Subject: Folding camera quadcopter for next season

Hello,

We sell flying toys and beginners' drones through general retailers. Our customers now ask for a camera quadcopter that folds up and goes in a day bag. Please design one for us. It is a cheap product, and we plan 100,000 a year.

Folded, it must fit a 220 x 220 x 110 mm compartment. It may weigh 350 g at most, ready to fly, and carries nothing but its own camera. The rating is 7.4 V and 24 W in hover, with 15 minutes in the air on one charge. It should hold its place in a light breeze, so we want total thrust of at least 1.5 times the weight, and position holding by satellite.

A teenager should open and fold it by hand without tools, with no more than 3 N at the end of any arm. The arms must stay open in flight. The camera records 1920 x 1080 and sends pictures to a phone by Wi-Fi. It is set by hand anywhere from straight ahead to straight down, and stays there. Recordings go on a micro-SD card (15 x 11 x 1 mm) that can be reached from outside.

The battery must come out without tools and charge from a 5 V micro-USB lead. Broken propeller blades are our commonest spare, so the owner must be able to change one with a small screwdriver.

It flies outdoors in dry weather, from 0 to 40 °C. Electronics must meet the lead-free rules.

We work with a wide circle of suppliers: plastics moulders, die casters, press shops, turning and milling shops, spring and wire makers, printed-circuit assemblers, paint lines and our own assembly hall. Standard motors, bearings, cells and radio modules are easy to buy.

Regards,
Product Manager, Leisure Electronics

The designer's answer:

## What the flight asks of each rotor

I budget 270 g, but size the drive for 310 g in case the mouldings come out heavy. That is 3.04 N, or 0.76 N a rotor in hover. At 1.5 times the weight each rotor must give 1.14 N; I aim at 1.3 N.

At 1.3 N a front rotor, 115 mm from its hinge, lifts the arm's root with 0.15 N m. Its drive torque turns the arm sideways with only 0.02 N m. That difference decides how the arms fold.

## Choices that set the layout

| Question | Chosen | Alternative | Why it loses |
|---|---|---|---|
| Fold axis | vertical | horizontal, arms fold up | the latch would hold 0.15 N m of lift instead of 0.02 N m |
| Arm levels | rear arms 17.5 mm lower | all level | a folded front pod (radius 15) would have its centre 15 mm from the rear hinge, and so run into the hinge's housing (radius 14.5) |
| Propeller | 199 mm | 130 mm, driven directly | the drives' hover power grows as 199/130, from 22 to 34 W |
| Drive | small brushed motor, geared 80:11 | same motor, direct | 20 mN m at 1.68 mN m/A takes 12 A a motor |
| Motor type | brushed | brushless | needs four three-phase controllers in a cheap product |

Rotor axes stand 260 mm apart in front, 256 mm behind and 218 mm along, which leaves 19 mm between front and rear discs. Front arms fold back 124.5°, then rear arms fold forward 114°. The rear hinges sit further out, 58 mm from the centre line against 39 mm, so the rear pods pass about 4 mm outside the folded front arms.

## Turning 7.4 V into lift

- **Gears:** module 0.3, 11 and 80 teeth, ratio 7.27, centres 0.3 x 91 / 2 = 13.65 mm.
- **Full thrust:** I estimate 4,170 rpm and 20 mN m, to be tested. The motor then turns at 30,300 rpm and must give 20 / 7.27 = 2.75 mN m.
- **What the motor has:** it runs at 42,000 rpm on 7.4 V, so back-voltage takes 5.3 V. The other 2.1 V drives 2.0 A through 1.03 ohm, for 3.4 mN m. That leaves about a fifth for gear and brush losses.
- **Hover:** about 3,200 rpm and 12 mN m, or 4 W at each shaft. With some 2 W for electronics, 24 W asks for about 70 % drive efficiency.
- **Bearings:** two 2 x 5 x 2.5 ball bearings, 26 mm apart. Tooth force is 20 mN m / 12 mm = 1.7 N, and thrust adds 1.3 N along the shaft.

One moulding holds both motor and bearings, so one tool sets the gear centres. The shaft's flat drives the propeller hub. A cross screw carries the lift; its 1.3 mm hole leaves only 0.35 mm of shaft on each side, so it should not carry the torque too.

## Arms that stay open without a button

Each root is a hollow drum on a fixed post, held between a seat below and a ring above. Lift goes into these faces. A sprung acetal cam with a 30° nose drops into one of two notches in the drum. Each notch lies 3.5° past its stop, so the cam keeps pressing the arm home.

The spring gives 12.5 N (5.9 N/mm x 2.1 mm). I estimate 0.17 N m to fold an arm, eight times the rotor's torque. At the rotor that is 0.17 / 0.115 = 1.5 N in front and 0.17 / 0.082 = 2.1 N behind.

The arm is a channel, open below for its wires and closed by a cover. Root stress is roughly 150 N mm / 55 mm³ = 3 MPa, so stiffness rules; diagonal ribs resist twist.

## Wires through a turning root

The leads lie on the arm's cover, then make a loose turn and a half round the hinge post. Folding tightens this coil, and no lead slides. A motor's leads run unbroken to their plug on the flight board.

## Camera, aerials and battery

The camera sits in a drum on two lugs. An O-ring of 1.5 mm cord, squeezed in a gap of about 1.2 mm on each side, holds it by friction. The chin's slot stops it at both ends.

The satellite aerial lies under the nose cover, facing the sky. Wi-Fi aerials run down the two front fins, which are also the front feet. A slot in the right side wall takes the card.

Two 1,200 mAh cells give 8.9 Wh. Four motors at their 2.5 A limit and the electronics take 10.3 A, within the 15 A fuse and plug. The pack slides in at the tail, on rails that close in before the plug is reached, and two sprung latches hold it. Its own board balances the cells and charges them from micro-USB.

## Pieces, materials and processes

At 100,000 a year every plastic piece earns its mould. Walls are mostly 1 to 1.2 mm, with 0.8° of draft; the edges of most openings lean 3° where the mould halves shut on each other.

| Pieces | Material | Process | Reason |
|---|---|---|---|
| Frame, belly, chin, nose and top covers | ABS | moulded, painted | tough, and takes paint |
| Arms, arm covers, pod tops, camera halves, button, battery case and lid | ABS | moulded | moulded in colour, no paint |
| Windows, headlight lenses, light ring | PC | moulded | passes light |
| Motor mounts | PA6-GF30 | moulded | stiff beside a warm motor |
| Gears, detent cams | acetal | moulded | slides well |
| Propeller hubs and caps | PA6 | moulded | tough round screws |
| Blades, two hands | PP | moulded | bends in a strike |
| Rotor shafts | stainless 304 | cut from wire, knurled, drilled, ground | 1.99 mm journals slide through the bearings |
| Detent springs | stainless 304 | coiled | resists damp |
| Flight, pack and lamp boards | FR4 | etched, placed, lead-free solder | |

Motors, bearings, cells, cell tape, connectors, switch, motor fuses, watchdog chip, O-rings, wire sleeves, screws, and the camera, video and satellite modules are bought.

## Order of assembly, and what the owner can reach

1. Press bearings and motor into each mount, then screw mount and pod top to the arm.
2. Slide in shaft and wheel, and pin the hub while the wheel can still be held up. Grease the teeth, lay the leads and close the arm.
3. Fit chin, video board, lamps and front arms to the frame; add nose cover and flight board.
4. Fit the rear arms in the belly, screw it on, plug in the leads and close the top.
5. Add blades and caps, then slide in the battery.

Two screws release a propeller's cap and both blades. Changing a hub means opening the arm's cover first. A worn motor is glued in, so it is replaced with its mount.

## Verdict on each target

| Target | Verdict |
|---|---|
| 220 x 220 x 110 mm folded | met: about 176 x 194 x 96 mm, blades laid forward |
| 350 g | not shown: 270 g is a budget, with 310 g allowed for; the pieces' volumes, bought parts and leads have to be added up before release, and a sample weighed |
| 7.4 V, 24 W hover | voltage met, 2 x 3.7 V; power to be tested |
| 15 minutes | 8.9 Wh / 24 W = 22 minutes to an empty pack, and 15 minutes take 6 Wh, or 68 %; to be tested with the hover power |
| Thrust 1.5 times weight | 5.2 / 3.04 = 1.7 at 310 g, for 10 s before the firmware lowers the current; to be tested. Missed after that: 1.4 A gives at most 17 mN m, or 1.46 times before losses. This stays open: it needs a motor that bears more current for longer, or the buyer's word that 10 s will do |
| 3 N to fold, stays open | 1.5 and 2.1 N by estimate; to be tested |
| Camera ahead to down | met, 0 to 90°; friction to be tested |
| 1920 x 1080, Wi-Fi, card from outside | card met: slot 12 x 1.6 mm for 11 x 1 mm; the camera module gives 1920 x 1080, but recording at that size and Wi-Fi are to be tested |
| Satellite position holding | receiver fitted; to be tested |
| Battery out by hand, micro-USB | provided for; latch force and charging to be tested |
| Blade changed with a screwdriver | met: two screws, reached from above |
| Dry weather, 0 to 40 °C | to be tested; the pods are open to dust and damp |
| Lead-free | met for our own boards and joints, soldered with SAC305; bought modules need their suppliers' certificates |
| Cheap, 100,000 a year | not costed; mould output, piece prices and assembly time have to be worked out with the suppliers, and a target price asked of the buyer |

Weak spots that stay open:

- A front arm forced against its open stop may make the nose cover yield at its rear corner, at about 20 N by estimate. This is the first thing to test; if it yields, the cover's skirt must be thicker there.
- Hinge play of 0.2 mm lets a front rotor rise about 1.3 mm.
- The cam would jam if friction reached about 0.47, so the drum must stay clean.
- A blocked motor could draw 8.2 A through 3 A plugs if the firmware's current limit failed. So each motor has a 2.5 A fuse of its own on the flight board, which 8.2 A overloads 3.3 times. Before release it has to be tested to carry 2.5 A for 10 s, and to blow with the propeller held and that limit switched off.
- Pulling the pack is the only hard isolation, so if the program hung, a hand would have to reach in between turning propellers. A watchdog chip outside the processor therefore resets it after 1.6 s without a pulse from the flight program. The processor then lets go of the motors' transistors, a resistor at each gate switches its motor off, and all four stay off until the button is pressed. Before release this has to be tested with the program halted, and so has the delay, since a false trip would drop the craft.
- Folded blades hang loose. A clip or band to keep them forward isn't in the model yet, and has to be added.
- Above 250 g, some countries ask the owner to register.

design.py (build123d, millimetres) builds the pieces and their assembly, and ends with product, the parts list, where each made piece names the folder of its shop programs. Its other words: bodies: what moves as one, the first standing still; joins: how the copies of a body hold; joints: a tree, each at 0 in the pose drawn; stops: copies that meet at the end of a range; couples: gears, screws, belts and cables; followers: pushed along until they touch; springs: their two ends; cables: drawn only; order: each copy with the way it comes from, and how far; show: about six seconds of the product at work; limbs: a latch, tab or flap that bends as part of its piece; yearly: how many are made in a year; spec: the ratings, loads, sizes and flows of such a product; turn: leaves its place by turning; drives: what moves each axis; tools: tool points with their payload; balances: it walks, flies, swims or balances. Part 1 of 3:

FILE: design.py
"""Folding camera quadcopter with four geared coreless drives. The nose points to -y; right is +x."""
import functools
import math

from build123d import *


# Mouldings and screws
WALL, COVER_WALL, RIB = 1.0, 1.15, 1.2
DRAFT = 0.8  # degrees, on every face along the pull
LEAN = math.tan(math.radians(DRAFT))
SHUT_OFF = 3  # degrees, on every edge of an opening along which the mould's halves shut on each other
SHUT_LEAN = math.tan(math.radians(SHUT_OFF))
CORNER_R, ROOT_FILLET = 0.5, 0.3  # inside, where two walls meet, and at the root of a rib or boss
PLAY = 0.1  # between mouldings that lie against each other
SCREW_D, SCREW_LENGTH = 1.7, 6  # thread-forming pan head screw
PILOT_R, CLEAR_R, HEAD_R, BOSS_R = 0.68, 0.95, 1.85, 1.9
WELL_R = HEAD_R + WALL

# Hull levels
BELLY_Z, SKIRT_Z, FLOOR_Z, DECK_Z, SEAM_Z = 13, 30.5, 33, 34, 42.5
FRAME_PARTING_Z, OUTRIGGER_EDGE_Z, OUTRIGGER_BEVEL = 33.3, 32.3, 1.5
SHOULDER_SKIRT_Z = 47.3

# Hull outlines, right half from nose to tail: x, y and a corner radius
NOSE_ARC_R = 150
NOSE = [(0, -85, NOSE_ARC_R), (25.5, -82.3, 3), (48.5, -63.5)]
NOSE_COVER_PLAN = [*NOSE, (48.5, -26), (27, -6), (27, 10)]
NOSE_TUB_PLAN = [*NOSE, (48.5, -41), (31, -22), (31, -10)]
REAR_PLAN = [(32.8, -28), (32.4, -11), (28, 62), (26.8, 82.5), (22, 88.5), (0, 91, 90)]
LEDGE_PLAN = [(26, -27), (38.3, -14), (32, 69), (29, 71.5)]
CROSS_SEAM = [(21.5, -24.2), (39, -3.3)]
NOSE_BEVEL_X, TOP_BEVEL_Y = 31.5, -12.6  # where the tapers inside the cross seam would reach the button's level
TAIL_WALL_Y = LEDGE_PLAN[-1][1]

# Roof sections: y, height of the crown, then (x, drop below the crown) of each crease outward
NOSE_ROOF = [
    (-88, 54.9, (26.6, 0.7), (30.8, 3.1), (47, 5.1), (52, 10.1)),
    (-68, 56.6, (27.2, 0.8), (31.2, 3.5), (47, 5.3), (52, 10.3)),
    (-48, 58.3, (27.7, 0.9), (31.6, 3.8), (47, 5.7), (52, 10.7)),
    (-28, 59.7, (28.1, 1.0), (32.0, 4.0), (47, 6.2), (52, 11.2)),
    (-8, 60.6, (28.4, 1.2), (32.2, 4.2), (47, 6.7), (52, 11.7)),
]
PANEL_ROOF = [(-88, 56.6, (29, 1.5)), (-68, 58.5, (29, 1.6)), (-48, 60.1, (29, 1.7)), (-28, 61.2, (29, 1.7)), (-8, 61.8, (29, 1.7))]
PANEL = [(0, -83.9, NOSE_ARC_R), (26, -81.2, 8), (27.8, 0)]  # the raised middle of the nose, at the foot of its bevel
PANEL_Z, PANEL_TILT, PANEL_BEVEL = 60.8, 4.2, 2.2
REAR_ROOF = [
    (-30, 61.1, (24.6, 1.2), (27.9, 2.3), (36, 8.0)),
    (-10, 61.8, (25.0, 1.2), (28.0, 2.3), (36, 8.3)),
    (10, 62.0, (24.8, 1.2), (27.4, 2.2), (35.4, 8.4)),
    (30, 61.6, (24.2, 1.2), (26.5, 2.1), (34.5, 8.5)),
    (50, 60.6, (23.5, 1.1), (25.5, 2.0), (33.5, 8.6)),
    (66, 59.2, (23.0, 1.1), (24.8, 1.9), (32.8, 8.7)),
    (78, 57.3, (22.5, 1.0), (24.3, 1.8), (32.3, 8.7)),
    (86, 54.6, (22.2, 1.0), (24.0, 1.8), (32.0, 8.7)),
    (93, 50.0, (22.0, 1.0), (23.8, 1.8), (31.8, 8.7)),
]

# Panel lines, button and tail window of the top cover
GROOVE_WIDTH, GROOVE_DEPTH = 0.6, 0.25
BUTTON_Y, BUTTON_TOP_Z, BUTTON_R, BUTTON_TRAVEL, BUTTON_PLAY = 9, 62.2, 6.6, 0.25, 0.5
RING_R, RING_SEAT_Z, RING_FOOT_Z, BUTTON_FOOT_Z = 8.1, 59.6, 57, 55.3
RING_LED_Y, PIPE_FOOT_Z, PIPE_HALF, BUTTON_LUG_HALF = 7.7, 45.6, (1.4, 5.5), 2.5  # a light pipe fans out from each LED to the ring
TEARDROP_R, TEARDROP_TAIL_Y, TEARDROP_TAIL_R = 12.4, 54.5, 7.8
TAB_LINE = [(15, -26), (12.5, -18.3, 3)]
TAIL_LINE = [(5, 79), (15, 64, 3), (40, 64), (40, 79)]
TAIL_WINDOW = [(9, 73), (11.3, 88)]

# Headlights: a bulge on each slanted face of the nose
BULGE_AT, BULGE_ANGLE = (36.3, -73.5), 39.3
BULGE_LONG, BULGE_HIGH, BULGE_SUNK = 11.4, 7, 2.3
LENS_ALONG, LENS_R, LENS_OUT, LENS_BACK = -2.8, 3.6, 5.3, 2.5
LAMP_BOARD = (9, 6, 0.8)
LAMP_HOLE_X, SOLDER_ROOM, LENS_RIM = 3.2, 1.2, 0.6
TAIL_LAMP_AT = (0, 80, 47)

# Chin, fins and camera
CHIN_AT, CHIN_R = (0, -55.5, 36.3), 27.5
CHIN_BROW = [(25, -81, 11), (25, -62)]
CHIN_BROW_Z, CHIN_BROW_INSET = 23, 8.6
FIN_X, FIN_TOP, FIN_TOE = 32.3, (9, -66.5, -27.5), (6.4, -56.5, -35.5)  # width, front y, rear y
FIN_GROOVE = 2.4
CAMERA_Y, CAMERA_Z, CAMERA_TILT = -66, 23.8, 90
BARREL_R, BARREL_HALF, SNOUT_R, SNOUT_LENGTH, SLOT_HALF = 11.5, 7.7, 7.3, 16, 8.1
CAMERA_WALL, LUG_R, CHEEK_X, FRICTION_CORD = 1.2, 2, 8.9, 1.5
MODULE_LENS_R, MODULE_FRONT, MODULE_HALF, MODULE_RIB_Y = 3.5, 14.2, 5.5, 4.5  # M7 lens barrel on a square sensor board

# Screw places in the hull, right side
NOSE_SCREW, TOP_SCREWS, BELLY_SCREW = (42, -60), [(25.5, -3), (19, 79)], (30, 10)
NOSE_POST_Z, TOP_POST_Z, BELLY_POST_Z = 43.5, (52, 48), 26
FIN_SCREW, CHIN_SCREW = (FIN_X, -62), (18, -40)
CHIN_SCREWS = [FIN_SCREW, CHIN_SCREW]
BOARD_SCREWS = [(17.5, -16.5), (17.5, 42.5)]
VIDEO_SCREWS = [(13.5, -60), (-13.5, -33)]
GPS_SCREWS = [(-13, -46), (13, -46)]
BOARD_Z, VIDEO_Z, GPS_Z = 43, 40, 50
FLIGHT_BOARD = (42, 66, 1.0)
FLIGHT_BOARD_Y = 13
REAR_WIRE_HOLE, BATTERY_WIRE_HOLE, AERIAL_HOLE, SPRUE_STUB = (24.4, 51), (0, -22.4), (FIN_X, -56), (24, 4)
CARD_Y, CARD_Z, CARD_MOUTH_X, CARD_SOCKET = 32.5, 35.6, 28.1, (15.5, 14, 2.8)

# Arms: hinge, rotor, level of the underside, half width, radius of the hinge cup, fold angle
FRONT_HINGE, FRONT_ROTOR, FRONT_Z, FRONT_HALF, FRONT_CUP, FRONT_FOLD = (39.2, -39.2), (130, -109), 36, 8, 10, 124.5
REAR_HINGE, REAR_ROTOR, REAR_Z, REAR_HALF, REAR_CUP, REAR_FOLD = (58, 67), (128, 109), 18.5, 7.4, 14.5, -114
FRONT_LENGTH, REAR_LENGTH = math.dist(FRONT_HINGE, FRONT_ROTOR), math.dist(REAR_HINGE, REAR_ROTOR)
FRONT_ANGLE = math.degrees(math.atan2(FRONT_ROTOR[1] - FRONT_HINGE[1], FRONT_ROTOR[0] - FRONT_HINGE[0]))
REAR_ANGLE = math.degrees(math.atan2(REAR_ROTOR[1] - REAR_HINGE[1], REAR_ROTOR[0] - REAR_HINGE[0]))
STOP_END = (NOSE[-1][0] - (SEAM_Z - DECK_Z) * LEAN, -56.4)  # where the front arm's open stop meets the side wall, on the deck
FRONT_SCOOP, REAR_SCOOP = (17, 34), (21, 13.5)  # where the ridge begins, on the -y and the +y edge
OUTRIGGER_Z, OUTRIGGER_LENGTH = 14.3, 46
ARM_SIDE, ARM_RIDGE = 11, 13.5
ROOT_R, ROOT_Z, ROOT_ROOF_Z = 9, 3, 9

# Hinge post, heights over the arm's underside; angles from the open right-hand arm, front and rear
POST_R, POST_SHELF_Z, LEAD_IN = 3.2, 8.5, 0.4
FRONT_DETENT, REAR_DETENT, FRONT_GAP, REAR_GAP = 257, 158, 205, 205  # where the detent lies, and where the leads leave the cup
STOP_THICK, STOP_PEG_AT, STOP_PEG_R = 1.6, (6, 10.3), 1.2  # the rear arm's open stop

# Detent: a sprung cam in a pocket of the hull, whose nose bears on the outside of the arm's root; x runs from the hinge
CAM_Z, CAM_SIDE, CAM_BORE, CAM_SEAT_X, CAM_TAIL_X, CAM_NOSE_R, CAM_RAMP = 3.3, 6.4, 4.7, 10.3, 18.2, 1, 30
PAST_STOP, NOTCH_APEX, NOTCH_FLOOR = 3.5, 7.65, 7.9  # each notch lies so many degrees past its stop: the cam stays on the ramp, and presses the arm home
CAM_APEX = NOTCH_APEX * math.cos(math.radians(CAM_RAMP - PAST_STOP)) / math.cos(math.radians(CAM_RAMP))
CAM_AXIS_Z, CAM_LIFT, CAM_DROP = CAM_Z + CAM_SIDE / 2, 1, 0.15
SPRING_OUTER, SPRING_WIRE, SPRING_COILS, SPRING_FREE, SPRING_FITTED = 4.4, 0.7, 7, 11.3, 9.2  # 12.5 N: about 0.17 N m fold an arm
SPRING_SEAT_X = CAM_SEAT_X + SPRING_FITTED

# Inside an arm: the leads lie on the cover, under the braces, and on its apron over the hinge's rim
BRACE_Z, BRACE_PITCH, CROSS_HALF, ROOT_WALL = 3.9, 13, 6, 2.1
WIRE_Y, WIRE_Z, WIRE_GAP, APRON_R, APRON_Z = 3.9, 2.6, 4.4, 7.6, 4.4
LOOP_R, LOOP_TOP_Z, LOOP_FOOT_Z, LOOP_STEPS = 5.9, 6.4, -0.4, 12  # a loose turn and a half round the post; folding draws it in to R4.5
SLEEVE, SLEEVE_SLIT = (2, 3, 6), 0.2

# Pods, heights over the arm's underside, +x outboard
DRUM_R, TOWER_R, LOBE_R, LOBE_X = 15, 9.2, 8.5, -26
POD_SEAM_Z, POD_RIM_Z, POD_TOP_Z, NECK_Z, NECK_R = 22, 36, 39, 43.5, 5.1
PLATFORM_R, TOWER_EDGE_Z, POD_BLEND = 10.6, 36.6, 2.5
POD_SCREW_R, POD_SCREW_ANGLES = 11.6, (0, 95, -95)
VENT_R, VENT_AT_R, VENT_ANGLES = 1.7, 11.6, (130, -130)
TOWER_WINDOW_Z, TOWER_WINDOW_HALF, TOWER_WINDOW_ANGLE, DIMPLE_R = 31.5, 4.1, 121, 2
WINDOW_HALF, WINDOW_Z, WINDOW_R, WINDOW_THICK = 11.3, 14.5, 13.55, 1.2  # the half width is that at the sill
TAB_Y, TAB_ANGLE = 9.5, 63
COVER_SCREW_OUT, COVER_WELL_Z, LOBE_SCREW_X, LOBE_WELL_Z = 12.5, 3.2, -27.5, 14  # the first from the hinge's cup
OUTLET, OUTLET_Y = (9, 2.4), 4.9  # the cooling air's slots under the motor
FOOT_TOP, FOOT_TOE = (14.2, 3.0, 43), (13.4, 1.9, 35)  # outer radius, thickness, half angle

# Drive
MODULE, PINION_TEETH, GEAR_TEETH, SHIFT, BACKLASH = 0.3, 11, 80, 0.3, 0.04
CENTRES = MODULE * (PINION_TEETH + GEAR_TEETH) / 2
MOTOR_D, MOTOR_LENGTH, MOTOR_SHAFT_D, MOTOR_SHAFT_OUT, MOTOR_Z = 10, 20, 1, 6, 14.5
MOUNT_PLATE, MOTOR_CUP_Z, MOTOR_BORE, TUBE_R, TUBE_TOP_Z, GUSSET_R, GUSSET_Z = 1.2, 25, 9.94, 3.6, 43, 9.2, 36
CUP_SLOT_Z, CUP_SLOT_HALF = 17, 2
BEARING_BORE, BEARING_D, BEARING_WIDTH, BALL_D = 2, 5, 2.5, 0.8  # MR52ZZ
SHAFT_D, SHAFT_Z, SHAFT_LENGTH, SHAFT_CHAMFER, SHAFT_FLAT, FLAT_Z, CROSS_HOLE_D = 2, 7.5, 49, 0.2, 0.6, 45, 1.3
JOURNAL_D = SHAFT_D - 0.01  # as ground: the shaft slides through both bearings
END_PLAY, HUB_NOSE_Z = 0.4, TUBE_TOP_Z + PLAY / 2  # at rest the rotor hangs on its hub's nose; thrust lifts it until the wheel's nose bears
GEAR_NOSE_Z = HUB_NOSE_Z - END_PLAY - (TUBE_TOP_Z - MOTOR_Z)
GEAR_Z, GEAR_WIDTH, PINION_Z, PINION_WIDTH, PINION_BORE, PINION_LEAD_IN = 9.5, 2.4, 8.7, 4, 0.98, 1.2
POD_LAMP_X, POD_LAMP_Z = 6.2, 18.2

# Propellers
PIVOT_X, HUB_HALF = 10.2, 4.8
HUB_PLATE_Z, BLADE_SEAT_Z, CAP_Z, CAP_TOP_Z = 49.2, 51.2, 55.8, 59
CAP_FLOOR_Z, CAP_SCREW_Z = 57.6, 57.9
CROSS_SCREW_Z, CROSS_SCREW_D, CROSS_SCREW_LENGTH = 53.5, 1.2, 8  # thin enough to pass through the shaft
BLADE_POST_R, EYE_R, EYE_THICK, BLADE_SWING = 2, 6.1, 4.4, 93
GATE_FLAT = 0.5  # on the back of a blade's eye, under the cap: the gate's vestige stands clear of the hub
BLOCK_HALF, CROSS_BOSS_HALF = 3.5, 4.4
CROSS_SEAT_Y = CROSS_BOSS_HALF - (CROSS_SCREW_Z - BLADE_SEAT_Z) * LEAN
# Blade sections: span, leading y, trailing y, leading z, trailing z, edge land, thickness, camber
BLADE_ROOT = [
    (5.5, EYE_R - 0.15, 0.2 - EYE_R, EYE_THICK / 2, EYE_THICK / 2, EYE_THICK - 0.2, EYE_THICK - 0.2, 0),
    (9, 6.2, -9.0, 2.6, -0.2, 2.2, 3.3, 0.4),
    (12.5, 6.4, -12.3, 2.9, -3.6, 1.0, 2.5, 0.9),
    (16, 6.6, -16.4, 3.0, -7.3, 0.8, 1.8, 1.3),
]
BLADE_SPAN = [
    BLADE_ROOT[-1],
    (30, 7.3, -13.6, 3.1, -5.5, 0.7, 1.4, 1.2),
    (45, 8.0, -11.1, 3.2, -3.8, 0.6, 1.2, 1.1),
    (60, 7.7, -9.2, 3.3, -2.4, 0.6, 1.1, 0.9),
    (75, 6.9, -7.6, 3.4, -1.1, 0.6, 1.0, 0.7),
    (90, 5.7, -6.3, 3.5, 0.1, 0.6, 0.9, 0.5),
]
BLADE_TIP = [(0, -40), (30, -40), (88.2, -5.2, 5), (89.4, 0, 10), (88.2, 4.7, 5), (30, 40), (0, 40)]
HUB_ANGLES = (47, 130, 129.5, 51)  # front right, front left, rear right, rear left
BLADE_ANGLES = ((-1, 15.5), (1, 6), (-5.5, -3), (-4.5, 1))

# Battery
PACK_HALF, PACK_FRONT_Y, PACK_REAR_Y, PACK_Z, PACK_RIM_Z = 19, -8, 78, BELLY_Z + WALL, 31.6
CELL = (34, 50, 7)
CELL_Y, CELL_TAPE = 34, 0.4
LATCH_X, LATCH_THICK, LATCH_ROOT_Y, LATCH_ROOT_LENGTH, LATCH_Z, LATCH_BARB, LATCH_PRESS = 23.8, 2.6, 50, 9, 24.7, 1.3, 4.4
RAIL_Z, RAIL_PLAY, GUIDE_PLAY, GUIDE_Y = 20.5, 0.35, 0.1, (4, 12)  # the rails close in before the plug is reached
PLUG, PLUG_LENGTH, PLUG_CUPS, PLUG_PITCH, TONGUE = (10.2, 5.2), 9.4, 4.3, 5, (8.8, 3.6, 6)  # XT30
PLUG_GRIP, PLUG_GRIP_DEPTH, PLUG_FLOAT = (6.8, 8.8), 0.6, 0.2  # its finger recesses, from the mouth
PLUG_Z, SOCKET_Y, USB_X, CHARGE_LED = 28.8, PACK_FRONT_Y - PLAY, 11.9, (14.2, 1.8)
PLUG_MOUTH_Y = SOCKET_Y - PLAY / 2  # the pair closes shoulder to shoulder
PACK_BOARD = (34, 14, 1.0)
PACK_BOARD_Y, PACK_BOARD_Z = 0.3, PLUG_Z - PLUG[1] / 2 - PACK_BOARD[2]
TAB_PADS_X, TAB_PADS_Y = (-8.3, 13, -13), 4.6  # the pack's minus, middle and plus

# Sockets, fuses and watchdog on the flight board: x, y from the board's middle, and turn
MOTOR_SOCKETS = [(17.3, -8, 90), (-17.3, -8, 90), (17.3, 21, 90), (-17.3, 21, 90)]
LAMP_SOCKETS = [(17.5, -16, 90), (-17.5, -16, 90), (17.5, -22.5, 90), (-17.5, -22.5, 90), (0, 29.5, 0)]
GPS_SOCKET, VIDEO_SOCKET = (5.5, -29.5, 0), (-7, -29.5, 0)
MOTOR_FUSES = [(13, -8, 90), (-13, -8, 90), (13, 21, 90), (-13, 21, 90)]  # each beside its motor's socket
WATCHDOG_AT = (9, -18, 0)
PLUS_PAD, AERIAL_PAD = (-2.4, -22), (-10.5, 29.5)
EH_PITCH, EH_HEIGHT, PICO_PITCH, PICO_HEIGHT = 2.5, 8.1, 1.25, 5.7
SWITCH_BODY, SWITCH_HEIGHT = 3.5, 5


def both_sides(half):
    """A whole outline from its right half."""
    return [*half, *[(-p[0], *p[1:]) for p in reversed(half) if p[0]]]


def pairs(*places):
    """Each place on the right, and its twin on the left."""
    return [(side * x, y) for x, y in places for side in (1, -1)]


def polar(radius, angle, centre=(0, 0)):
    return (centre[0] + radius * math.cos(math.radians(angle)), centre[1] + radius * math.sin(math.radians(angle)))


def corners(points, inset):
    """For each corner of an anticlockwise outline moved in by inset: its place, the ways in and out, and the angle turned."""
    flat = [Vector(p[0], p[1]) for p in points]
    for before, here, after in zip([flat[-1], *flat], flat, [*flat[1:], flat[0]]):
        way_in, way_out = (here - before).normalized(), (after - here).normalized()
        inward = Vector(-way_in.Y - way_out.Y, way_in.X + way_out.X) / (1 + way_in.dot(way_out))
        yield here + inward * inset, way_in, way_out, math.atan2(way_in.cross(way_out).Z, way_in.dot(way_out))


def outline(points, z=0, inset=0):
    """A closed wire at height z through points (x, y) or (x, y, corner radius)."""
    runs = []
    for point, (at, way_in, way_out, turn) in zip(points, corners(points, inset)):
        at += Vector(0, 0, z)
        if len(point) == 2:
            runs.append([at])
            continue
        radius = max(point[2] - math.copysign(1, turn) * inset, 0.3)
        back = radius * math.tan(abs(turn) / 2)
        runs.append([at - way_in * back, at + (way_out - way_in).normalized() * radius * (1 / math.cos(turn / 2) - 1), at + way_out * back])
    edges = []
    for run, following in zip(runs, [*runs[1:], runs[0]]):
        edges += [Edge.make_three_point_arc(*run)] if len(run) == 3 else []
        edges += [Edge.make_line(run[-1], following[0])] if (run[-1] - following[0]).length > 1e-5 else []
    return Wire(edges)


def tiers(points, *levels):
    """A solid through the outline at each level (z, inset)."""
    return Solid.make_loft([outline(points, z, inset) for z, inset in levels], ruled=True)


def block(points, root, tip, inset=0, lean=LEAN):
    """A drafted prism that has its outline at height root, and narrows toward tip."""
    return tiers(points, (root, inset), (tip, inset + abs(tip - root) * lean))


def rect(x0, x1, y0, y1, *radius):
    return [(x0, y0, *radius), (x1, y0, *radius), (x1, y1, *radius), (x0, y1, *radius)]


def slab(x0, x1, y0, y1, z0, z1):
    return Solid.make_box(x1 - x0, y1 - y0, z1 - z0, Plane((x0, y0, z0)))


def rib(x0, x1, y0, y1, root, tip, lean=LEAN):
    """A drafted rib that has these sizes at its tip."""
    return block(rect(x0, x1, y0, y1), tip, root, lean=-lean)


def cone(radius, root, tip, at=(0, 0), lean=LEAN):
    """A drafted round that has its radius at height root, and narrows toward tip."""
    plane = Plane((*at, root), x_dir=(1, 0, 0), z_dir=(0, 0, tip - root))
    if not lean:
        return Solid.make_cylinder(radius, abs(tip - root), plane)
    return Solid.make_cone(radius, radius - abs(tip - root) * lean, abs(tip - root), plane)


def post(radius, root, tip, at=(0, 0)):
    """A drafted round that has its radius at the tip."""
    return cone(radius, tip, root, at, -LEAN)


def pin(radius, z0, z1, at=(0, 0)):
    return cone(radius, z0, z1, at, 0)


def pilot(mouth, floor, at=(0, 0)):
    """A screw's pilot hole with its lead-in."""
    return [cone(PILOT_R, mouth, floor, at, 0.01), cone(PILOT_R + 0.25, mouth, mouth + math.copysign(0.4, floor - mouth), at, 0.75)]


def well(mouth, seat, at=(0, 0)):
    """The pocket for a screw's head, and the hole for its shank through the seat."""
    return [post(HEAD_R, mouth, seat, at), pin(CLEAR_R, seat, seat + math.copysign(WALL + PLAY, seat - mouth), at)]


def with_mirror(*shapes):
    return [twin for shape in shapes for twin in (shape, shape.mirror(Plane.YZ))]


def cut(*shapes):
    add(list(shapes), mode=Mode.SUBTRACT)


def creases(shape, inside=True):
    """A solid's sharp inside corners, or its sharp outside edges."""
    sides = {}
    for face in shape.faces():
        for edge in face.edges():
            sides.setdefault(edge, []).append((face.normal_at(edge @ 0.5), edge % 0.5))
    turns = {edge: pair[0][0].cross(pair[1][0]).dot(pair[0][1]) for edge, pair in sides.items() if len(pair) == 2 and pair[0][0].get_angle(pair[1][0]) > 33}
    return ShapeList(edge for edge, turn in turns.items() if (turn < 0) == inside)


def rounded(room, open_z, radius=CORNER_R):
    """A room with its corners rounded, but for the rim at the level where it is open."""
    room = room.solid()
    return room.fillet(radius, [edge for edge in creases(room, inside=False) if abs(edge.center().Z - open_z) > 0.01])


def corners_at(shape, level):
    """The inside corners that lie on a level face, or stand on it."""
    return [edge for edge in creases(shape) if any(abs((edge @ end).Z - level) < 0.01 for end in (0, 1))]


def add_rooted(part, shapes):
    """Adds ribs or bosses, with a fillet in each inside corner that they make."""
    add(shapes)
    fillet([edge for edge in creases(part.part) if any(shape.is_inside(edge @ 0.5, 1e-3) for shape in shapes)], ROOT_FILLET)


def rooted(level, *shapes):
    """Ribs or bosses that are sunk half a wall into a level face, with a fillet in each inside corner; what lay under the face is left off."""
    box = Compound(shapes).bounding_box()
    sunk = level - WALL if level - box.min.Z < box.max.Z - level else level + WALL
    plate = slab(box.min.X - 1, box.max.X + 1, box.min.Y - 1, box.max.Y + 1, *sorted((level, sunk)))
    solid = plate.fuse(*shapes).solid()
    return (solid.fillet(ROOT_FILLET, corners_at(solid, level)) - plate).solids()


def roof(rows, inset=0):
    """All that lies under a crowned and creased roof, lofted along y."""
    sections = []
    for k, (y, crown, *creases) in enumerate(rows):
        before, after = rows[max(k - 1, 0)], rows[min(k + 1, len(rows) - 1)]
        steep = math.hypot(1, (after[1] - before[1]) / (after[0] - before[0]))
        half = [(creases[-1][0], 20), *[(x, crown - drop) for x, drop in reversed(creases)], (0, crown)]
        points = [Vector(at.X, y, at.Y) for at, *_ in corners(both_sides(half), inset * steep)]
        top = len(half) - 1
        sides = [*points[top + 1:], *points[:top]]
        sections.append(Wire([Edge.make_three_point_arc(*points[top - 1:top + 2]), *[Edge.make_line(a, b) for a, b in zip(sides, sides[1:])]]))
    return Solid.make_loft(sections)


# Places of the right-hand hinges and headlight
FRONT_PLACE = Location((*FRONT_HINGE, FRONT_Z), (0, 0, FRONT_ANGLE))
REAR_PLACE = Location((*REAR_HINGE, REAR_Z), (0, 0, REAR_ANGLE))
BULGE_PLACE = Location((*BULGE_AT, SEAM_Z), (0, 0, BULGE_ANGLE))  # x along the face, y into the hull
LENS_PLACE = BULGE_PLACE * Location((LENS_ALONG, LENS_BACK, 0), (90, 0, 0))  # z out of the hull


def from_front_hinge(edge):
    """How far an edge's middle lies from the nearer front hinge's axis."""
    middle = edge @ 0.5
    return math.dist((abs(middle.X), middle.Y), FRONT_HINGE)


def swept(half, fold, reach):
    """The outline that an arm sweeps between open and folded; its two sides are the arm's stops."""
    side = math.copysign(1, fold)
    apex = polar(half / math.sin(math.radians(abs(fold) / 2)), 180 + fold / 2)
    points = [apex, (reach, -side * half), polar(1.4 * reach, fold / 2), polar(half, fold + side * 90, polar(reach, fold))]
    return points[::int(side)]


def front_pocket(more=0, top=SHOULDER_SKIRT_Z):
    """The slot in the right shoulder for the arm's root; more adds the wall round it."""
    lean, low, high = (LEAN if more else -LEAN), DECK_Z - FRONT_Z, top - FRONT_Z
    slot = block(swept(FRONT_HALF, FRONT_FOLD, 60), low, high, -more - lean * (ROOT_Z - low) * (not more), lean)
    return FRONT_PLACE * slot.fuse(cone(ROOT_R + 0.3 + more, low, high, lean=lean))


def bulge(inset=0):
    with BuildPart() as part:
        with BuildSketch(Plane.XY):
            SlotOverall(2 * (BULGE_LONG - inset), 2 * (BULGE_HIGH - inset))
            split(bisect_by=Plane.XZ, keep=Keep.BOTTOM)
        revolve(axis=Axis.X)
    return BULGE_PLACE * Pos(0, BULGE_SUNK, 0) * part.part.solid()


def lens_hole(more=0):
    return LENS_PLACE * pin(LENS_R + 0.05 + more, 0, 12)


def hinge_post(floor, cup, gap_angle):
    """The fixed half of a hinge on a floor at that level: what is added, and what is then cut. Only the leads lie between post and cup."""
    top = ARM_SIDE - PLAY
    gap = Rot(0, 0, gap_angle) * block(rect(POST_R + 2, 14, -WIRE_GAP / 2, WIRE_GAP / 2), floor, top + 2, lean=-LEAN)
    room = cone(ROOT_R - WALL, floor, ROOT_Z, lean=-LEAN) - post(POST_R, floor, top - LEAD_IN)
    seat = post(cup, floor - WALL / 2, ROOT_Z - PLAY).fuse(post(POST_R, floor - WALL / 2, top - LEAD_IN), cone(POST_R, top - LEAD_IN, top, lean=0.7))
    holes = [rounded(room, ROOT_Z), *well(floor - WALL, POST_SHELF_Z - WALL), post(BOSS_R + PLAY, top, POST_SHELF_Z), gap]
    return seat, holes


def detent_pocket(floor, angle):
    """The trough that guides a detent cam and seats its spring: what is added, and what is then cut. It is open upward, with a lead-in."""
    half, top, root = CAM_SIDE / 2 + PLAY / 2, CAM_Z + CAM_SIDE - 0.6, floor - WALL / 2
    walls = rib(0, SPRING_SEAT_X + RIB, -half - RIB, half + RIB, root, top) - cone(ROOT_R + 0.3, root - 1, top + 1, lean=-LEAN)
    way = rect(ROOT_R - 2, SPRING_SEAT_X, -half, half, CORNER_R)
    room = tiers(way, (CAM_Z - PLAY / 2, 0), (top - LEAD_IN, -0.07), (top, -0.07 - LEAD_IN), (ARM_SIDE + 1, -0.1 - LEAD_IN))
    cores = [block(rect(ROOT_R + 1.4, SPRING_SEAT_X, *sorted((side * WALL / 2, side * half)), CORNER_R), CAM_Z - PLAY / 2, floor) for side in (1, -1)]
    return Rot(0, 0, angle) * walls, [Rot(0, 0, angle) * shape for shape in (room, *[rounded(core, CAM_Z - PLAY / 2, ROOT_FILLET) for core in cores])]


def hinge_cap(ceiling, detent_angle):
    """The thrust ring and the screw boss that come down on an arm's root from the shell above, and the rib that keeps the detent cam down."""
    face, tip = ARM_SIDE + PLAY, CAM_Z + CAM_SIDE + PLAY
    ring = post(ROOT_R - 0.2, ceiling, face) - cone(ROOT_R - 0.2 - WALL, face, ceiling + 1)
    keeper = rib(ROOT_R - 0.7, CAM_TAIL_X - 2, -WALL / 2, WALL / 2, ceiling, tip) - block(rect(0, CAM_SEAT_X, -2, 2), tip, face + 0.4)
    return [ring, post(BOSS_R, ceiling, POST_SHELF_Z), Rot(0, 0, detent_angle) * keeper]


def rear_stop(floor):
    """The box inside the outrigger's wall that an open rear arm bears on, and the buttress of the detent's trough. A peg of the frame ties the box's top."""
    root, top, inner = floor - WALL / 2, SKIRT_Z - REAR_Z, ROOT_R + 0.3
    drum = cone(inner, root - 1, top + 1, lean=-LEAN)
    face = REAR_HALF + (top - ROOT_Z + PLAY) * SHUT_LEAN  # in line with the edge of the wall's opening
    box = (cone(REAR_CUP - 0.6, top, root) & rib(1, 20, face, 20, root, top, SHUT_LEAN)) - drum
    hollow = (cone(REAR_CUP - COVER_WALL - 0.1, top, floor) & block(rect(1 + RIB, 20, REAR_HALF + STOP_THICK, 20), top, floor)) - post(inner + 1.3, floor, top)
    wings = (post(inner + 1.3, root, CAM_AXIS_Z + 1) - drum) & Rot(0, 0, REAR_DETENT) * rib(5.8, 20, -20, 20, root, top)
    return box - rounded(hollow, top, ROOT_FILLET), wings


def outrigger(inset=0):
    return rect(-OUTRIGGER_LENGTH + inset, REAR_CUP - inset, inset - REAR_CUP, REAR_CUP - inset)[:1] + [
        (REAR_CUP - inset, side * (REAR_CUP - inset), REAR_CUP - inset) for side in (-1, 1)] + [(-OUTRIGGER_LENGTH + inset, REAR_CUP - inset)]


def ledge(*levels, outrigger_levels, room=False):
    """The wide lower hull with both outriggers, through levels (z, inset); a room in it has rounded corners."""
    solids = tiers(both_sides(LEDGE_PLAN), *levels), REAR_PLACE * tiers(outrigger(), *[(z - REAR_Z, inset) for z, inset in outrigger_levels])
    middle, arm = [rounded(solid, SKIRT_Z) if room else solid for solid in solids]
    return middle.fuse(*with_mirror(arm))


def seam_cutter(side):
    """All that lies behind (1) or ahead of (-1) the cross seam."""
    (x0, y0), (x1, y1) = CROSS_SEAM
    half = [(x0, y0), (x1, y1), (70, y1), (70, 120)] if side > 0 else [(70, -120), (70, y1), (x1, y1), (x0, y0)]
    return block(both_sides(half), SEAM_Z - 1, 70, -0.02, -0.8 * LEAN)


# ---------------------------------------------------------------- hull

@functools.cache
def nose_body(inset=0):
    """The nose and shoulders above the seam; with an inset, the room under them."""
    foot = SEAM_Z - bool(inset)
    bevel = Location((0, 0, PANEL_Z - 1.1 * inset), (PANEL_TILT, 0, 0)) * tiers(both_sides(PANEL), (-2, -2 * PANEL_BEVEL), (3, 3 * PANEL_BEVEL))
    body = roof(NOSE_ROOF, inset).fuse(bevel & roof(PANEL_ROOF, inset)) & block(both_sides(NOSE_COVER_PLAN), foot, 70, inset)
    return body.fuse(*with_mirror(bulge(inset) & slab(0, 60, -100, 0, foot, 70)))


def shoulder_slot(more=0):
    """Where the skirt of the right shoulder stands clear of the arm, back to the cross seam."""
    # Its ends lean for the mould's shut-off
    slot = FRONT_PLACE * block(swept(FRONT_HALF + 0.15 + more, FRONT_FOLD, 90), SHOULDER_SKIRT_Z - FRONT_Z, 0, lean=-SHUT_LEAN)
    return slot.fuse(rib(29 - more, 36, -16 - more, -7, FRONT_Z, SHOULDER_SKIRT_Z, SHUT_LEAN))


def nose_seam_bevel(inset=COVER_WALL):
    """Takes a taper off the inner corner of the shoulders' walls, so that this edge leans for the mould's shut-off."""
    return rib(-NOSE_BEVEL_X, NOSE_BEVEL_X, -15, -9, SEAM_Z - 1, BUTTON_TOP_Z, SHUT_LEAN) & roof(NOSE_ROOF, inset)


def thrust_ring(ring):
    """The right hinge's ring, with a fillet round its outside under the nose's roof, as far as it stands clear of the side wall."""
    reach = FRONT_PLACE * pin(ROOT_R + 1, ARM_SIDE, 30)
    patch = (roof(NOSE_ROOF, 0.7 * COVER_WALL) - roof(NOSE_ROOF, COVER_WALL - 0.02)) & reach
    solid = patch.fuse(ring & roof(NOSE_ROOF, 0.8 * COVER_WALL)).solid()
    solid = solid.fillet(ROOT_FILLET, [edge for edge in creases(solid) if abs(from_front_hinge(edge) - ROOT_R) < 0.3])
    return solid - (slab(FRONT_HINGE[0] + ROOT_R / 2, 60, -60, 0, 0, 70) - ring)


def make_nose_cover():
    room, under = nose_body(COVER_WALL).solid(), nose_body(COVER_WALL / 2).fuse(slab(-47, 47, -65, -20, 40, 48))
    seam_y, low = (CROSS_SEAM[0][1] + CROSS_SEAM[1][1]) / 2, SHOULDER_SKIRT_Z + 0.2
    ring, boss, keeper = [FRONT_PLACE * shape for shape in hinge_cap(25, FRONT_DETENT)]
    toward_screw = math.degrees(math.atan2(NOSE_SCREW[1] - FRONT_HINGE[1], NOSE_SCREW[0] - FRONT_HINGE[0]))
    ends = [polar(ROOT_R - 0.7, angle, FRONT_HINGE) for angle in (toward_screw, 40, 160)]
    bosses = [post(BOSS_R, 65, NOSE_POST_Z, NOSE_SCREW), brace(ends[0], NOSE_SCREW, 60, low), post(BOSS_R, 65, GPS_Z + 1, GPS_SCREWS[1])]
    holes = pilot(FRONT_Z + POST_SHELF_Z, 60, FRONT_HINGE) + pilot(NOSE_POST_Z, 60, NOSE_SCREW) + pilot(GPS_Z + 1, 62, GPS_SCREWS[1])
    with BuildPart() as part:
        add(nose_body())
        cut(room.fillet(CORNER_R, [edge for edge in creases(room, inside=False) if edge.center().Z > SEAM_Z and edge.center().Y < seam_y]))
        cut(seam_cutter(1))
        cut(nose_seam_bevel(COVER_WALL + PLAY), *with_mirror(shoulder_slot(), lens_hole()))
        # Screw bosses, and the hinge's thrust ring with its three spokes
        add_rooted(part, with_mirror(*[shape & under for shape in bosses]))
        add(with_mirror(*[shape & under for shape in (thrust_ring(ring), boss, keeper, *[brace(FRONT_HINGE, end, 60, low) for end in ends])]))
        fillet([edge for edge in creases(part.part) if from_front_hinge(edge) < ROOT_R - WALL], ROOT_FILLET)
        # A strut from each screw boss backs the skirt at the slot's end, where a knocked arm bears
        add(with_mirror(brace(NOSE_SCREW, (STOP_END[0] - COVER_WALL / 2, STOP_END[1] + WALL), 60, low) & under))
        cut(*with_mirror(*[hole & nose_body(COVER_WALL + PLAY) for hole in holes]))
    return part.part


@functools.cache
def rear_body(inset=0):
    """The hull's back above the seam; with an inset, the room under it."""
    return roof(REAR_ROOF, inset) & block(both_sides(REAR_PLAN), SEAM_Z - bool(inset), 70, inset)


def panel_lines():
    """The plan of the top cover's panel lines, as tall cutters."""
    with BuildPart() as lines:
        with BuildSketch(Plane.XY.offset(SEAM_Z + 8)):
            for more, mode in ((GROOVE_WIDTH / 2, Mode.ADD), (-GROOVE_WIDTH / 2, Mode.SUBTRACT)):
                taper = math.degrees(math.asin((TEARDROP_R - TEARDROP_TAIL_R) / (TEARDROP_TAIL_Y - BUTTON_Y)))
                front = [polar(TEARDROP_R + more, angle, (0, BUTTON_Y)) for angle in (180 - taper, 270, taper)]
                rear = [polar(TEARDROP_TAIL_R + more, angle, (0, TEARDROP_TAIL_Y)) for angle in (taper, 90, 180 - taper)]
                with BuildLine():
                    ThreePointArc(*front)
                    Line(front[2], rear[0])
                    ThreePointArc(*rear)
                    Line(rear[2], front[0])
                make_face(mode=mode)
            add(Face(outline(both_sides(TAB_LINE), 0, -GROOVE_WIDTH / 2), [outline(both_sides(TAB_LINE), 0, GROOVE_WIDTH / 2)]))
            line = Face(outline(TAIL_LINE, 0, -GROOVE_WIDTH / 2), [outline(TAIL_LINE, 0, GROOVE_WIDTH / 2)]) & Face(outline(rect(0, 23, 0, TAIL_WINDOW[0][1] + 1)))
            add([line, Rot(0, 180, 0) * line])
        extrude(amount=20)
    return lines.part


def top_seam_bevel(inset=COVER_WALL):
    """Takes a taper off the inner corner of the side walls, so that this edge leans for the mould's shut-off."""
    return rib(-33, 33, REAR_PLAN[0][1], TOP_BEVEL_Y, SEAM_Z - 1, BUTTON_TOP_Z, SHUT_LEAN) & roof(REAR_ROOF, inset)


def make_top_cover():
    under = roof(REAR_ROOF, COVER_WALL / 2)
    with BuildPart() as part:
        add(rear_body())
        cut(rounded(rear_body(COVER_WALL), SEAM_Z - 1))
        cut(seam_cutter(-1))
        add([post(BOSS_R, 65, top, at) & under for at, top in frame_wells()[2:]])
        add(post(RING_R + WALL, 65, RING_SEAT_Z, (0, BUTTON_Y)) & under)
        fillet([edge for edge in creases(part.part) if edge.center().Y > CROSS_SEAM[1][1] - 2 * BOSS_R], ROOT_FILLET)
        cut(top_seam_bevel(COVER_WALL + PLAY))
        cut(*[hole & roof(REAR_ROOF, COVER_WALL + PLAY) for at, top in frame_wells()[2:] for hole in pilot(top, 62, at)])
        cut(pin(RING_R + 0.05, 55, 65, (0, BUTTON_Y)), tiers(both_sides(TAIL_WINDOW), (48, 0), (65, 0)))
        cut(panel_lines() - Pos(0, 0, -GROOVE_DEPTH) * roof(REAR_ROOF))
    return part.part


def make_tail_window():
    """A milky pane, flush with the cover, on a flange that is glued under it."""
    (x0, y0), (x1, y1) = TAIL_WINDOW
    pane = roof(REAR_ROOF) & tiers(both_sides(TAIL_WINDOW), (45, PLAY), (65, PLAY))
    flange = roof(REAR_ROOF, COVER_WALL + 0.03) & tiers(both_sides([(x0 + 1.5, y0 - 2), (x1 + 1.8, y1 - 1)]), (45, 0), (65, 0))
    with BuildPart() as part:
        add([pane, flange])
        cut(roof(REAR_ROOF, COVER_WALL + 1.1))
    return part.part


def make_light_ring():
    """Two light pipes reach down to the flight board's LEDs."""
    foot, top, flange = *PIPE_HALF, RING_SEAT_Z - 1.2
    fan = Solid.extrude(Plane.XZ.offset(-10) * Face(outline([(-foot, PIPE_FOOT_Z), (foot, PIPE_FOOT_Z), (top, flange), (-top, flange)])), (0, -20, 0))
    with BuildPart() as part:
        add(cone(RING_R, RING_SEAT_Z, BUTTON_TOP_Z - 0.2))
        add(cone(RING_R + WALL, RING_SEAT_Z, flange))
        add(cone(RING_R, RING_SEAT_Z, RING_FOOT_Z))
        add(cone(RING_R + 0.4, flange, PIPE_FOOT_Z) & fan)
        cut(post(BUTTON_R + 0.23, PIPE_FOOT_Z, BUTTON_TOP_Z))
    return part.part


def make_power_button():
    """A dished cap with two lugs under the light ring, between its pipes, and a stem down to the switch."""
    foot = BOARD_Z + FLIGHT_BOARD[2] + SWITCH_HEIGHT
    with BuildPart() as part:
        add(cone(BUTTON_R, RING_FOOT_Z - BUTTON_PLAY, BUTTON_TOP_Z))
        fillet(part.edges().sort_by(Axis.Z)[-1], 0.5)
        add(pin(BUTTON_R, BUTTON_FOOT_Z, RING_FOOT_Z - BUTTON_PLAY))
        add(pin(RING_R - 0.2, BUTTON_FOOT_Z, RING_FOOT_Z - BUTTON_PLAY) & slab(-10, 10, -BUTTON_LUG_HALF, BUTTON_LUG_HALF, 0, BUTTON_TOP_Z))
        cut(cone(BUTTON_R - 1.2, BUTTON_FOOT_Z, BUTTON_TOP_Z - 1.5))
        cut(cone(4.6, BUTTON_TOP_Z, BUTTON_TOP_Z - GROOVE_DEPTH, lean=1.5))
        add(post(1.1, BUTTON_TOP_Z - 1, foot))
    return part.part


def nose_tub(inset=0):
    foot = DECK_Z if inset else FLOOR_Z
    tub = block(both_sides(NOSE_TUB_PLAN), SEAM_Z, foot, inset)
    return tub.fuse(*with_mirror(bulge(inset) & slab(0, 60, -100, 0, foot, SEAM_Z)))


def frame_wells():
    """Each screw well of the frame: its place, and the level of its top."""
    return [(at, top) for place, top in zip([NOSE_SCREW, *TOP_SCREWS], [NOSE_POST_Z, *TOP_POST_Z]) for at in pairs(place)]


def locator(x, y, angle):
    """A rib on the frame's wall, whose top stands up inside the cover. x and y lie on the wall's outside; angle points inward."""
    top = SEAM_Z + 1.8
    stepped = rib(0.5, 3.8, -WALL / 2, WALL / 2, DECK_Z - 0.5, top) - block(rect(0, COVER_WALL + 0.2, -2, 2), top, SEAM_Z - 1)
    return Location((x, y, 0), (0, 0, angle)) * stepped


def card_slot():
    """Through the right side wall, for a micro-SD card of 11 x 1."""
    return slab(CARD_MOUTH_X, 100, CARD_Y - 6, CARD_Y + 6, CARD_Z + 0.9, CARD_Z + 2.5)


def plug_cradle():
    """Under the frame's floor: two cheeks whose keys stand in the XT30's finger recesses, stops behind it and a rib above."""
    root, tip, side, end = FLOOR_Z + WALL / 2, PLUG_Z - PLUG[1] / 2 + 0.3, PLUG[0] / 2 + PLUG_FLOAT + PLAY, PLUG_MOUTH_Y - PLUG_LENGTH - 1.5 * PLAY
    cheek = rib(side, side + RIB, end - RIB, PLUG_MOUTH_Y - 0.5, root, tip)
    key = rib(side - PLUG_GRIP_DEPTH, side + RIB / 2, PLUG_MOUTH_Y - PLUG_GRIP[1] + 0.2, PLUG_MOUTH_Y - PLUG_GRIP[0] - 0.15, root, tip)
    stop = rib(PLUG_PITCH / 2 + 1.5, side + RIB, end - RIB, end, root, tip)
    return [*with_mirror(cheek, key, stop), rib(-WALL / 2, WALL / 2, end + 0.5, PLUG_MOUTH_Y - 0.5, root, PLUG_Z + PLUG[1] / 2 + PLUG_FLOAT)]


def stop_bevel():
    """A thin tapered facet on the outer end of a front arm's stop, so that this edge leans for the mould's shut-off."""
    high, ends = SEAM_Z - DECK_Z, [polar(1.5, angle, STOP_END) for angle in (-60, 30, 120)]
    return Solid.extrude(Face(outline(ends, DECK_Z)), (high * LEAN, -high * SHUT_LEAN, high))

def make_frame():
    """The middle of the hull: floor, side walls, the front hinge posts, and the upper plates of the outriggers."""
    rear_plan = both_sides(REAR_PLAN)
    seat, seat_holes = hinge_post(DECK_Z - FRONT_Z, FRONT_CUP, FRONT_GAP)
    trough, trough_holes = detent_pocket(DECK_Z - FRONT_Z, FRONT_DETENT)
    ceiling, skirt = FLOOR_Z + WALL / 2 - REAR_Z, SKIRT_Z - REAR_Z
    peg = [post(STOP_PEG_R - 0.05, ceiling, skirt - 2.5, STOP_PEG_AT), cone(STOP_PEG_R - 0.05, skirt - 2.5, skirt - 2.5 - LEAD_IN, STOP_PEG_AT, 1),
           brace(*[(STOP_PEG_AT[0] * k, STOP_PEG_AT[1] * k) for k in (0.7, 1.15)], ceiling, skirt + PLAY)]
    socket = front_pocket(WALL + 0.3, SHOULDER_SKIRT_Z - 0.3) & block(both_sides([*NOSE, (48.5, -13)]), DECK_Z - 1, SEAM_Z + 6, COVER_WALL + 0.1)
    with BuildPart() as part:
        add(nose_tub())
        add(block(rear_plan, SEAM_Z, FLOOR_Z, lean=-LEAN))
        cut(*with_mirror(front_pocket()))
        room = nose_tub(WALL).fuse(block(rear_plan, SEAM_Z, DECK_Z, WALL))
        cut(room.cut(*with_mirror(front_pocket(WALL + 0.3))))
        add(with_mirror(socket - front_pocket()))
        # Ledge and outriggers, with a skirt that meets the belly
        add(ledge((SKIRT_Z, 0.05), (FRAME_PARTING_Z, 0), (DECK_Z, 0.7), outrigger_levels=[(SKIRT_Z, 0.04), (OUTRIGGER_EDGE_Z, 0), (DECK_Z, OUTRIGGER_BEVEL)]))
        cut(ledge((SKIRT_Z, WALL + 0.05), (FLOOR_Z, WALL + 0.1), outrigger_levels=[(SKIRT_Z, WALL + 0.05), (OUTRIGGER_EDGE_Z - 0.4, WALL + 0.08), (FLOOR_Z, OUTRIGGER_BEVEL + 0.5)], room=True))
        add(with_mirror(FRONT_PLACE * trough, FRONT_PLACE * seat))
        # The upright corners between a hinge's cup and its stops stay sharp: the arm's skirt reaches into them
        deck = [edge for edge in corners_at(part.part, DECK_Z) if edge.center().Z > DECK_Z - 0.01]
        fillet([edge for edge in deck if edge.center().Z < DECK_Z + 0.01 or abs(from_front_hinge(edge) - FRONT_CUP) > 0.2], CORNER_R)
        fillet([edge for edge in corners_at(part.part, FLOOR_Z) if edge.center().Y < LEDGE_PLAN[1][1] and abs(edge.center().Z - FLOOR_Z) < 0.01], ROOT_FILLET)
        cut(slab(-LATCH_X - 0.3, LATCH_X + 0.3, TAIL_WALL_Y - 3, TAIL_WALL_Y + 3, SKIRT_Z, FLOOR_Z))
        arm_way = block(swept(REAR_HALF + 0.3, REAR_FOLD, 30), ARM_SIDE, ARM_RIDGE) - pin(REAR_CUP + 0.1, 0, 20)
        cut(*with_mirror(REAR_PLACE * (arm_way & slab(-20, 0, -40, 0, 0, 20)), stop_bevel()))
        # Hinges
        add(with_mirror(cone(FRONT_CUP + 0.07, DECK_Z - WALL / 2, FLOOR_Z, FRONT_HINGE)))
        add(with_mirror(*[REAR_PLACE * shape for shape in rooted(FLOOR_Z - REAR_Z, *hinge_cap(ceiling, REAR_DETENT), *peg)]))
        cut(*with_mirror(*[FRONT_PLACE * shape for shape in seat_holes + trough_holes], *[REAR_PLACE * shape for shape in pilot(POST_SHELF_Z, FLOOR_Z - REAR_Z)]))
        # Posts and ribs on the deck and under it
        root, back = DECK_Z - WALL / 2, CARD_MOUTH_X - CARD_SOCKET[0] - PLAY
        standoffs = [(at, BOARD_Z) for at in pairs(*BOARD_SCREWS)] + [(at, VIDEO_Z) for at in VIDEO_SCREWS]
        posts = [post(WELL_R, root, top, at) for at, top in frame_wells()] + [post(BOSS_R, root, top, at) for at, top in standoffs]
        props = [rib(-3, 3, BUTTON_Y - WALL / 2, BUTTON_Y + WALL / 2, root, BOARD_Z), rib(-2, 2, TAIL_LAMP_AT[1] - 0.6, TAIL_LAMP_AT[1] + 0.6, root, TAIL_LAMP_AT[2])]
        lamp_ribs = with_mirror(*[BULGE_PLACE * Pos(LENS_ALONG, 0, -SEAM_Z) * shape for shape in (
            rib(-5.2, 5.2, 0.25, LENS_BACK - 1.15, root, SEAM_Z), rib(-2, 2, LENS_BACK + LAMP_BOARD[2] + 0.05, LENS_BACK + 2, root, SEAM_Z + 2))])
        card_ribs = [rib(back - WALL / 2, CARD_MOUTH_X - 1.5, y, y + WALL, root, CARD_Z) for y in (CARD_Y - 5, CARD_Y + 4)] + [rib(back - WALL, back, CARD_Y - 6, CARD_Y + 6, root, CARD_Z + 2)]
        add([shape & nose_tub(WALL / 2) for shape in rooted(DECK_Z, *lamp_ribs)])
        add(rooted(DECK_Z, *posts, *props, *card_ribs, *with_mirror(locator(30.3, 24, 183.4), locator(27.9, 68, 183.4), locator(18, -83.1, 96))))
        keepers = with_mirror(rib(CHEEK_X, CHEEK_X + WALL, CAMERA_Y - LUG_R + 0.2, CAMERA_Y + LUG_R - 0.2, root, CAMERA_Z + LUG_R + 0.05))
        add(rooted(FLOOR_Z, *[post(BOSS_R, root, BELLY_POST_Z, at) for at in pairs(BELLY_SCREW)], cone(1.7, root, CAMERA_Z + LUG_R, SPRUE_STUB), *keepers, *plug_cradle()))
        cut(card_slot(), *with_mirror(lens_hole()))
        cut(*[hole for at, top in frame_wells() for hole in well(FLOOR_Z, top - WALL, at)])
        cut(*[hole for at, top in standoffs for hole in pilot(top, DECK_Z, at)])
        cut(*[hole for at in pairs(BELLY_SCREW) for hole in pilot(BELLY_POST_Z, FLOOR_Z, at)])
        # Openings in the floor
        with BuildSketch(Plane.XY.offset(FLOOR_Z - CORNER_R)):
            with Locations(*pairs(*CHIN_SCREWS)):
                Circle(CLEAR_R)
            with Locations((0, CAMERA_Y + 4)):
                RectangleRounded(2 * SLOT_HALF, 2 * BARREL_R + 6, 1)
            with Locations(*pairs(REAR_WIRE_HOLE)):
                RectangleRounded(5.5, 9, 1)
            with Locations(*pairs(AERIAL_HOLE)):
                Circle(1.5)
            with Locations(BATTERY_WIRE_HOLE):
                RectangleRounded(12, 6.6, 1)
            with Locations(*pairs((8, 0), (8, 17.5), (8, 56)), (-8, 37), (4, 37), (0, -39)):
                RectangleRounded(11, 13.5, 2)
        extrude(amount=WALL + 2 * CORNER_R, mode=Mode.SUBTRACT)
    return part.part


def belly_body(inset=0):
    """The battery bay and the lower plates of the outriggers; with an inset, the room in them."""
    taper = lambda z: inset + 0.05 + (SKIRT_Z - z) * LEAN
    low, plate, thicker = BELLY_Z + inset, OUTRIGGER_Z + inset, inset * (COVER_WALL - WALL)
    outrigger_levels = [(plate, taper(plate) + 1.2 - inset * 0.6), (OUTRIGGER_Z + 1.2 + inset * 0.4, taper(OUTRIGGER_Z + 1.2)), (SKIRT_Z, taper(SKIRT_Z))]
    return ledge((low, taper(low) + 2 - inset * 0.6), (BELLY_Z + 2 + inset * 0.4, taper(BELLY_Z + 2)), (SKIRT_Z, taper(SKIRT_Z)),
                 outrigger_levels=[(z, side + thicker) for z, side in outrigger_levels], room=inset == WALL)


def belly_openings():
    """Where the rear arms swing, and the mouth of the battery bay."""
    # Their edges lean for the mould's shut-off
    way = swept(REAR_HALF, REAR_FOLD, 30)
    swing = block(way, ROOT_Z - PLAY, 14, lean=-SHUT_LEAN)
    fold = block(way, -0.3, 14, (WALL + 0.3) * SHUT_LEAN, -SHUT_LEAN) & rib(-20, -2, -40, -11, 15, -1, SHUT_LEAN)
    mouth = [rib(-x, x, TAIL_WALL_Y - 4, TAIL_WALL_Y + 3, SKIRT_Z + 1, z, SHUT_LEAN) for x, z in ((PACK_HALF + 0.1, PACK_Z), (LATCH_X + 0.2, LATCH_Z - 0.5))]
    return with_mirror(REAR_PLACE * swing, REAR_PLACE * fold) + mouth


def make_belly():
    floor = OUTRIGGER_Z + WALL - REAR_Z
    seat, seat_holes = hinge_post(floor, ROOT_R + 0.4, REAR_GAP)
    trough, trough_holes = detent_pocket(floor, REAR_DETENT)
    root, taper = BELLY_Z + WALL / 2, (PACK_RIM_Z - RAIL_Z) * LEAN
    side, stop = PACK_HALF - taper, PACK_FRONT_Y + taper - PLAY / 2
    guide = [(side + GUIDE_PLAY, GUIDE_Y[0]), (side + RAIL_PLAY, GUIDE_Y[1]), (side + RAIL_PLAY, TAIL_WALL_Y - 0.7)]
    rail = [(side - 7, stop), (side - 7, stop - RIB), (side + GUIDE_PLAY + RIB, stop - RIB), *[(x + RIB, y) for x, y in guide], *guide[::-1], (side + GUIDE_PLAY, stop)]
    inside, (box, wings) = belly_body(WALL / 2), rear_stop(floor)
    with BuildPart() as part:
        add(belly_body())
        cut(belly_body(WALL))
        fillet(creases(part.part), ROOT_FILLET)
        cut(*belly_openings())
        add(with_mirror(*[(REAR_PLACE * shape) & inside for shape in (*rooted(floor, seat), *rooted(floor, trough, wings), *rooted(floor, box))]))
        cut(*with_mirror(*[REAR_PLACE * shape for shape in seat_holes + trough_holes]))
        # Rails and front stops of the battery, the rib that closes its plug in, and the screw wells
        rails = with_mirror(block(rail, RAIL_Z, root, lean=-LEAN))
        plug_rib = rib(-WALL / 2, WALL / 2, PLUG_MOUTH_Y - PLUG_LENGTH + 0.5, PLUG_MOUTH_Y - 0.5, root, PLUG_Z - PLUG[1] / 2)
        add([shape & inside for shape in rooted(BELLY_Z + WALL, *rails, plug_rib, *[post(WELL_R, root, BELLY_POST_Z, at) for at in pairs(BELLY_SCREW)])])
        cut(*[hole for at in pairs(BELLY_SCREW) for hole in well(BELLY_Z, BELLY_POST_Z - WALL, at)])
        with BuildSketch(Plane.XY.offset(BELLY_Z)):
            with Locations(*pairs(TOP_SCREWS[0])):
                Circle(2.2)  # for the screwdriver
            with Locations((0, CELL_Y - 2)):
                with GridLocations(16, 6, 2, 11):
                    SlotOverall(13.5, 3.6)  # vents under the battery
        extrude(amount=WALL, mode=Mode.SUBTRACT)
    return part.part


def chin_body(inset=0):
    """The bowl round the camera with its sloping brow; with an inset, the room in it."""
    ball = Solid.make_sphere(CHIN_R - inset).rotate(Axis.Z, 90).moved(Location(CHIN_AT)) & slab(-40, 40, -100, 0, 0, FLOOR_Z)
    slope = CHIN_BROW_INSET / (FLOOR_Z - WALL - CHIN_BROW_Z)
    rim = inset * math.hypot(1, slope)
    return ball.fuse(tiers(both_sides(CHIN_BROW), (FLOOR_Z, rim), (FLOOR_Z - WALL, rim + 0.02), (CHIN_BROW_Z + 1.5 * inset, rim + CHIN_BROW_INSET - 1.5 * inset * slope)))


def fin(inset=0):
    """The right fin, swept back, with a rounded heel and toe."""
    (top, y0, y1), (toe, y2, y3) = FIN_TOP, FIN_TOE
    side = [(y0 - 1, FLOOR_Z + (FLOOR_Z / (y2 - y0))), (y2, 0, 3 + inset), (y3, 0, 5), (y1 + 1, FLOOR_Z + (FLOOR_Z / (y1 - y3)))]
    profile = Solid.extrude(Plane.YZ * Face(outline(side, 0, inset)), (50, 0, 0))
    return profile & tiers(rect(FIN_X - top / 2, FIN_X + top / 2, -90, 0), (FLOOR_Z, inset), (-1, inset + (top - toe) / 2))


def camera_slot():
    """The camera's way from looking ahead to looking down; its ends stop the snout."""
    with BuildPart() as slot:
        with BuildSketch(Plane.XZ.offset(-CAMERA_Y)):
            with BuildLine():
                ThreePointArc((-SLOT_HALF, CAMERA_Z - 0.7), (0, CAMERA_Z + SNOUT_R + 0.1), (SLOT_HALF, CAMERA_Z - 0.7))
                Polyline((SLOT_HALF, CAMERA_Z - 0.7), (SLOT_HALF + 0.35, 0), (-SLOT_HALF - 0.35, 0), (-SLOT_HALF, CAMERA_Z - 0.7))
            make_face()
        extrude(amount=30)
        add(tiers(rect(-SLOT_HALF, SLOT_HALF, CAMERA_Y - 1, CAMERA_Y + SNOUT_R + 0.25), (CAMERA_Z - 0.7, 0), (0, -0.35)) & slab(-20, 20, CAMERA_Y - 1, CAMERA_Y + SNOUT_R - 0.15, 0, 30))
    return slot.part
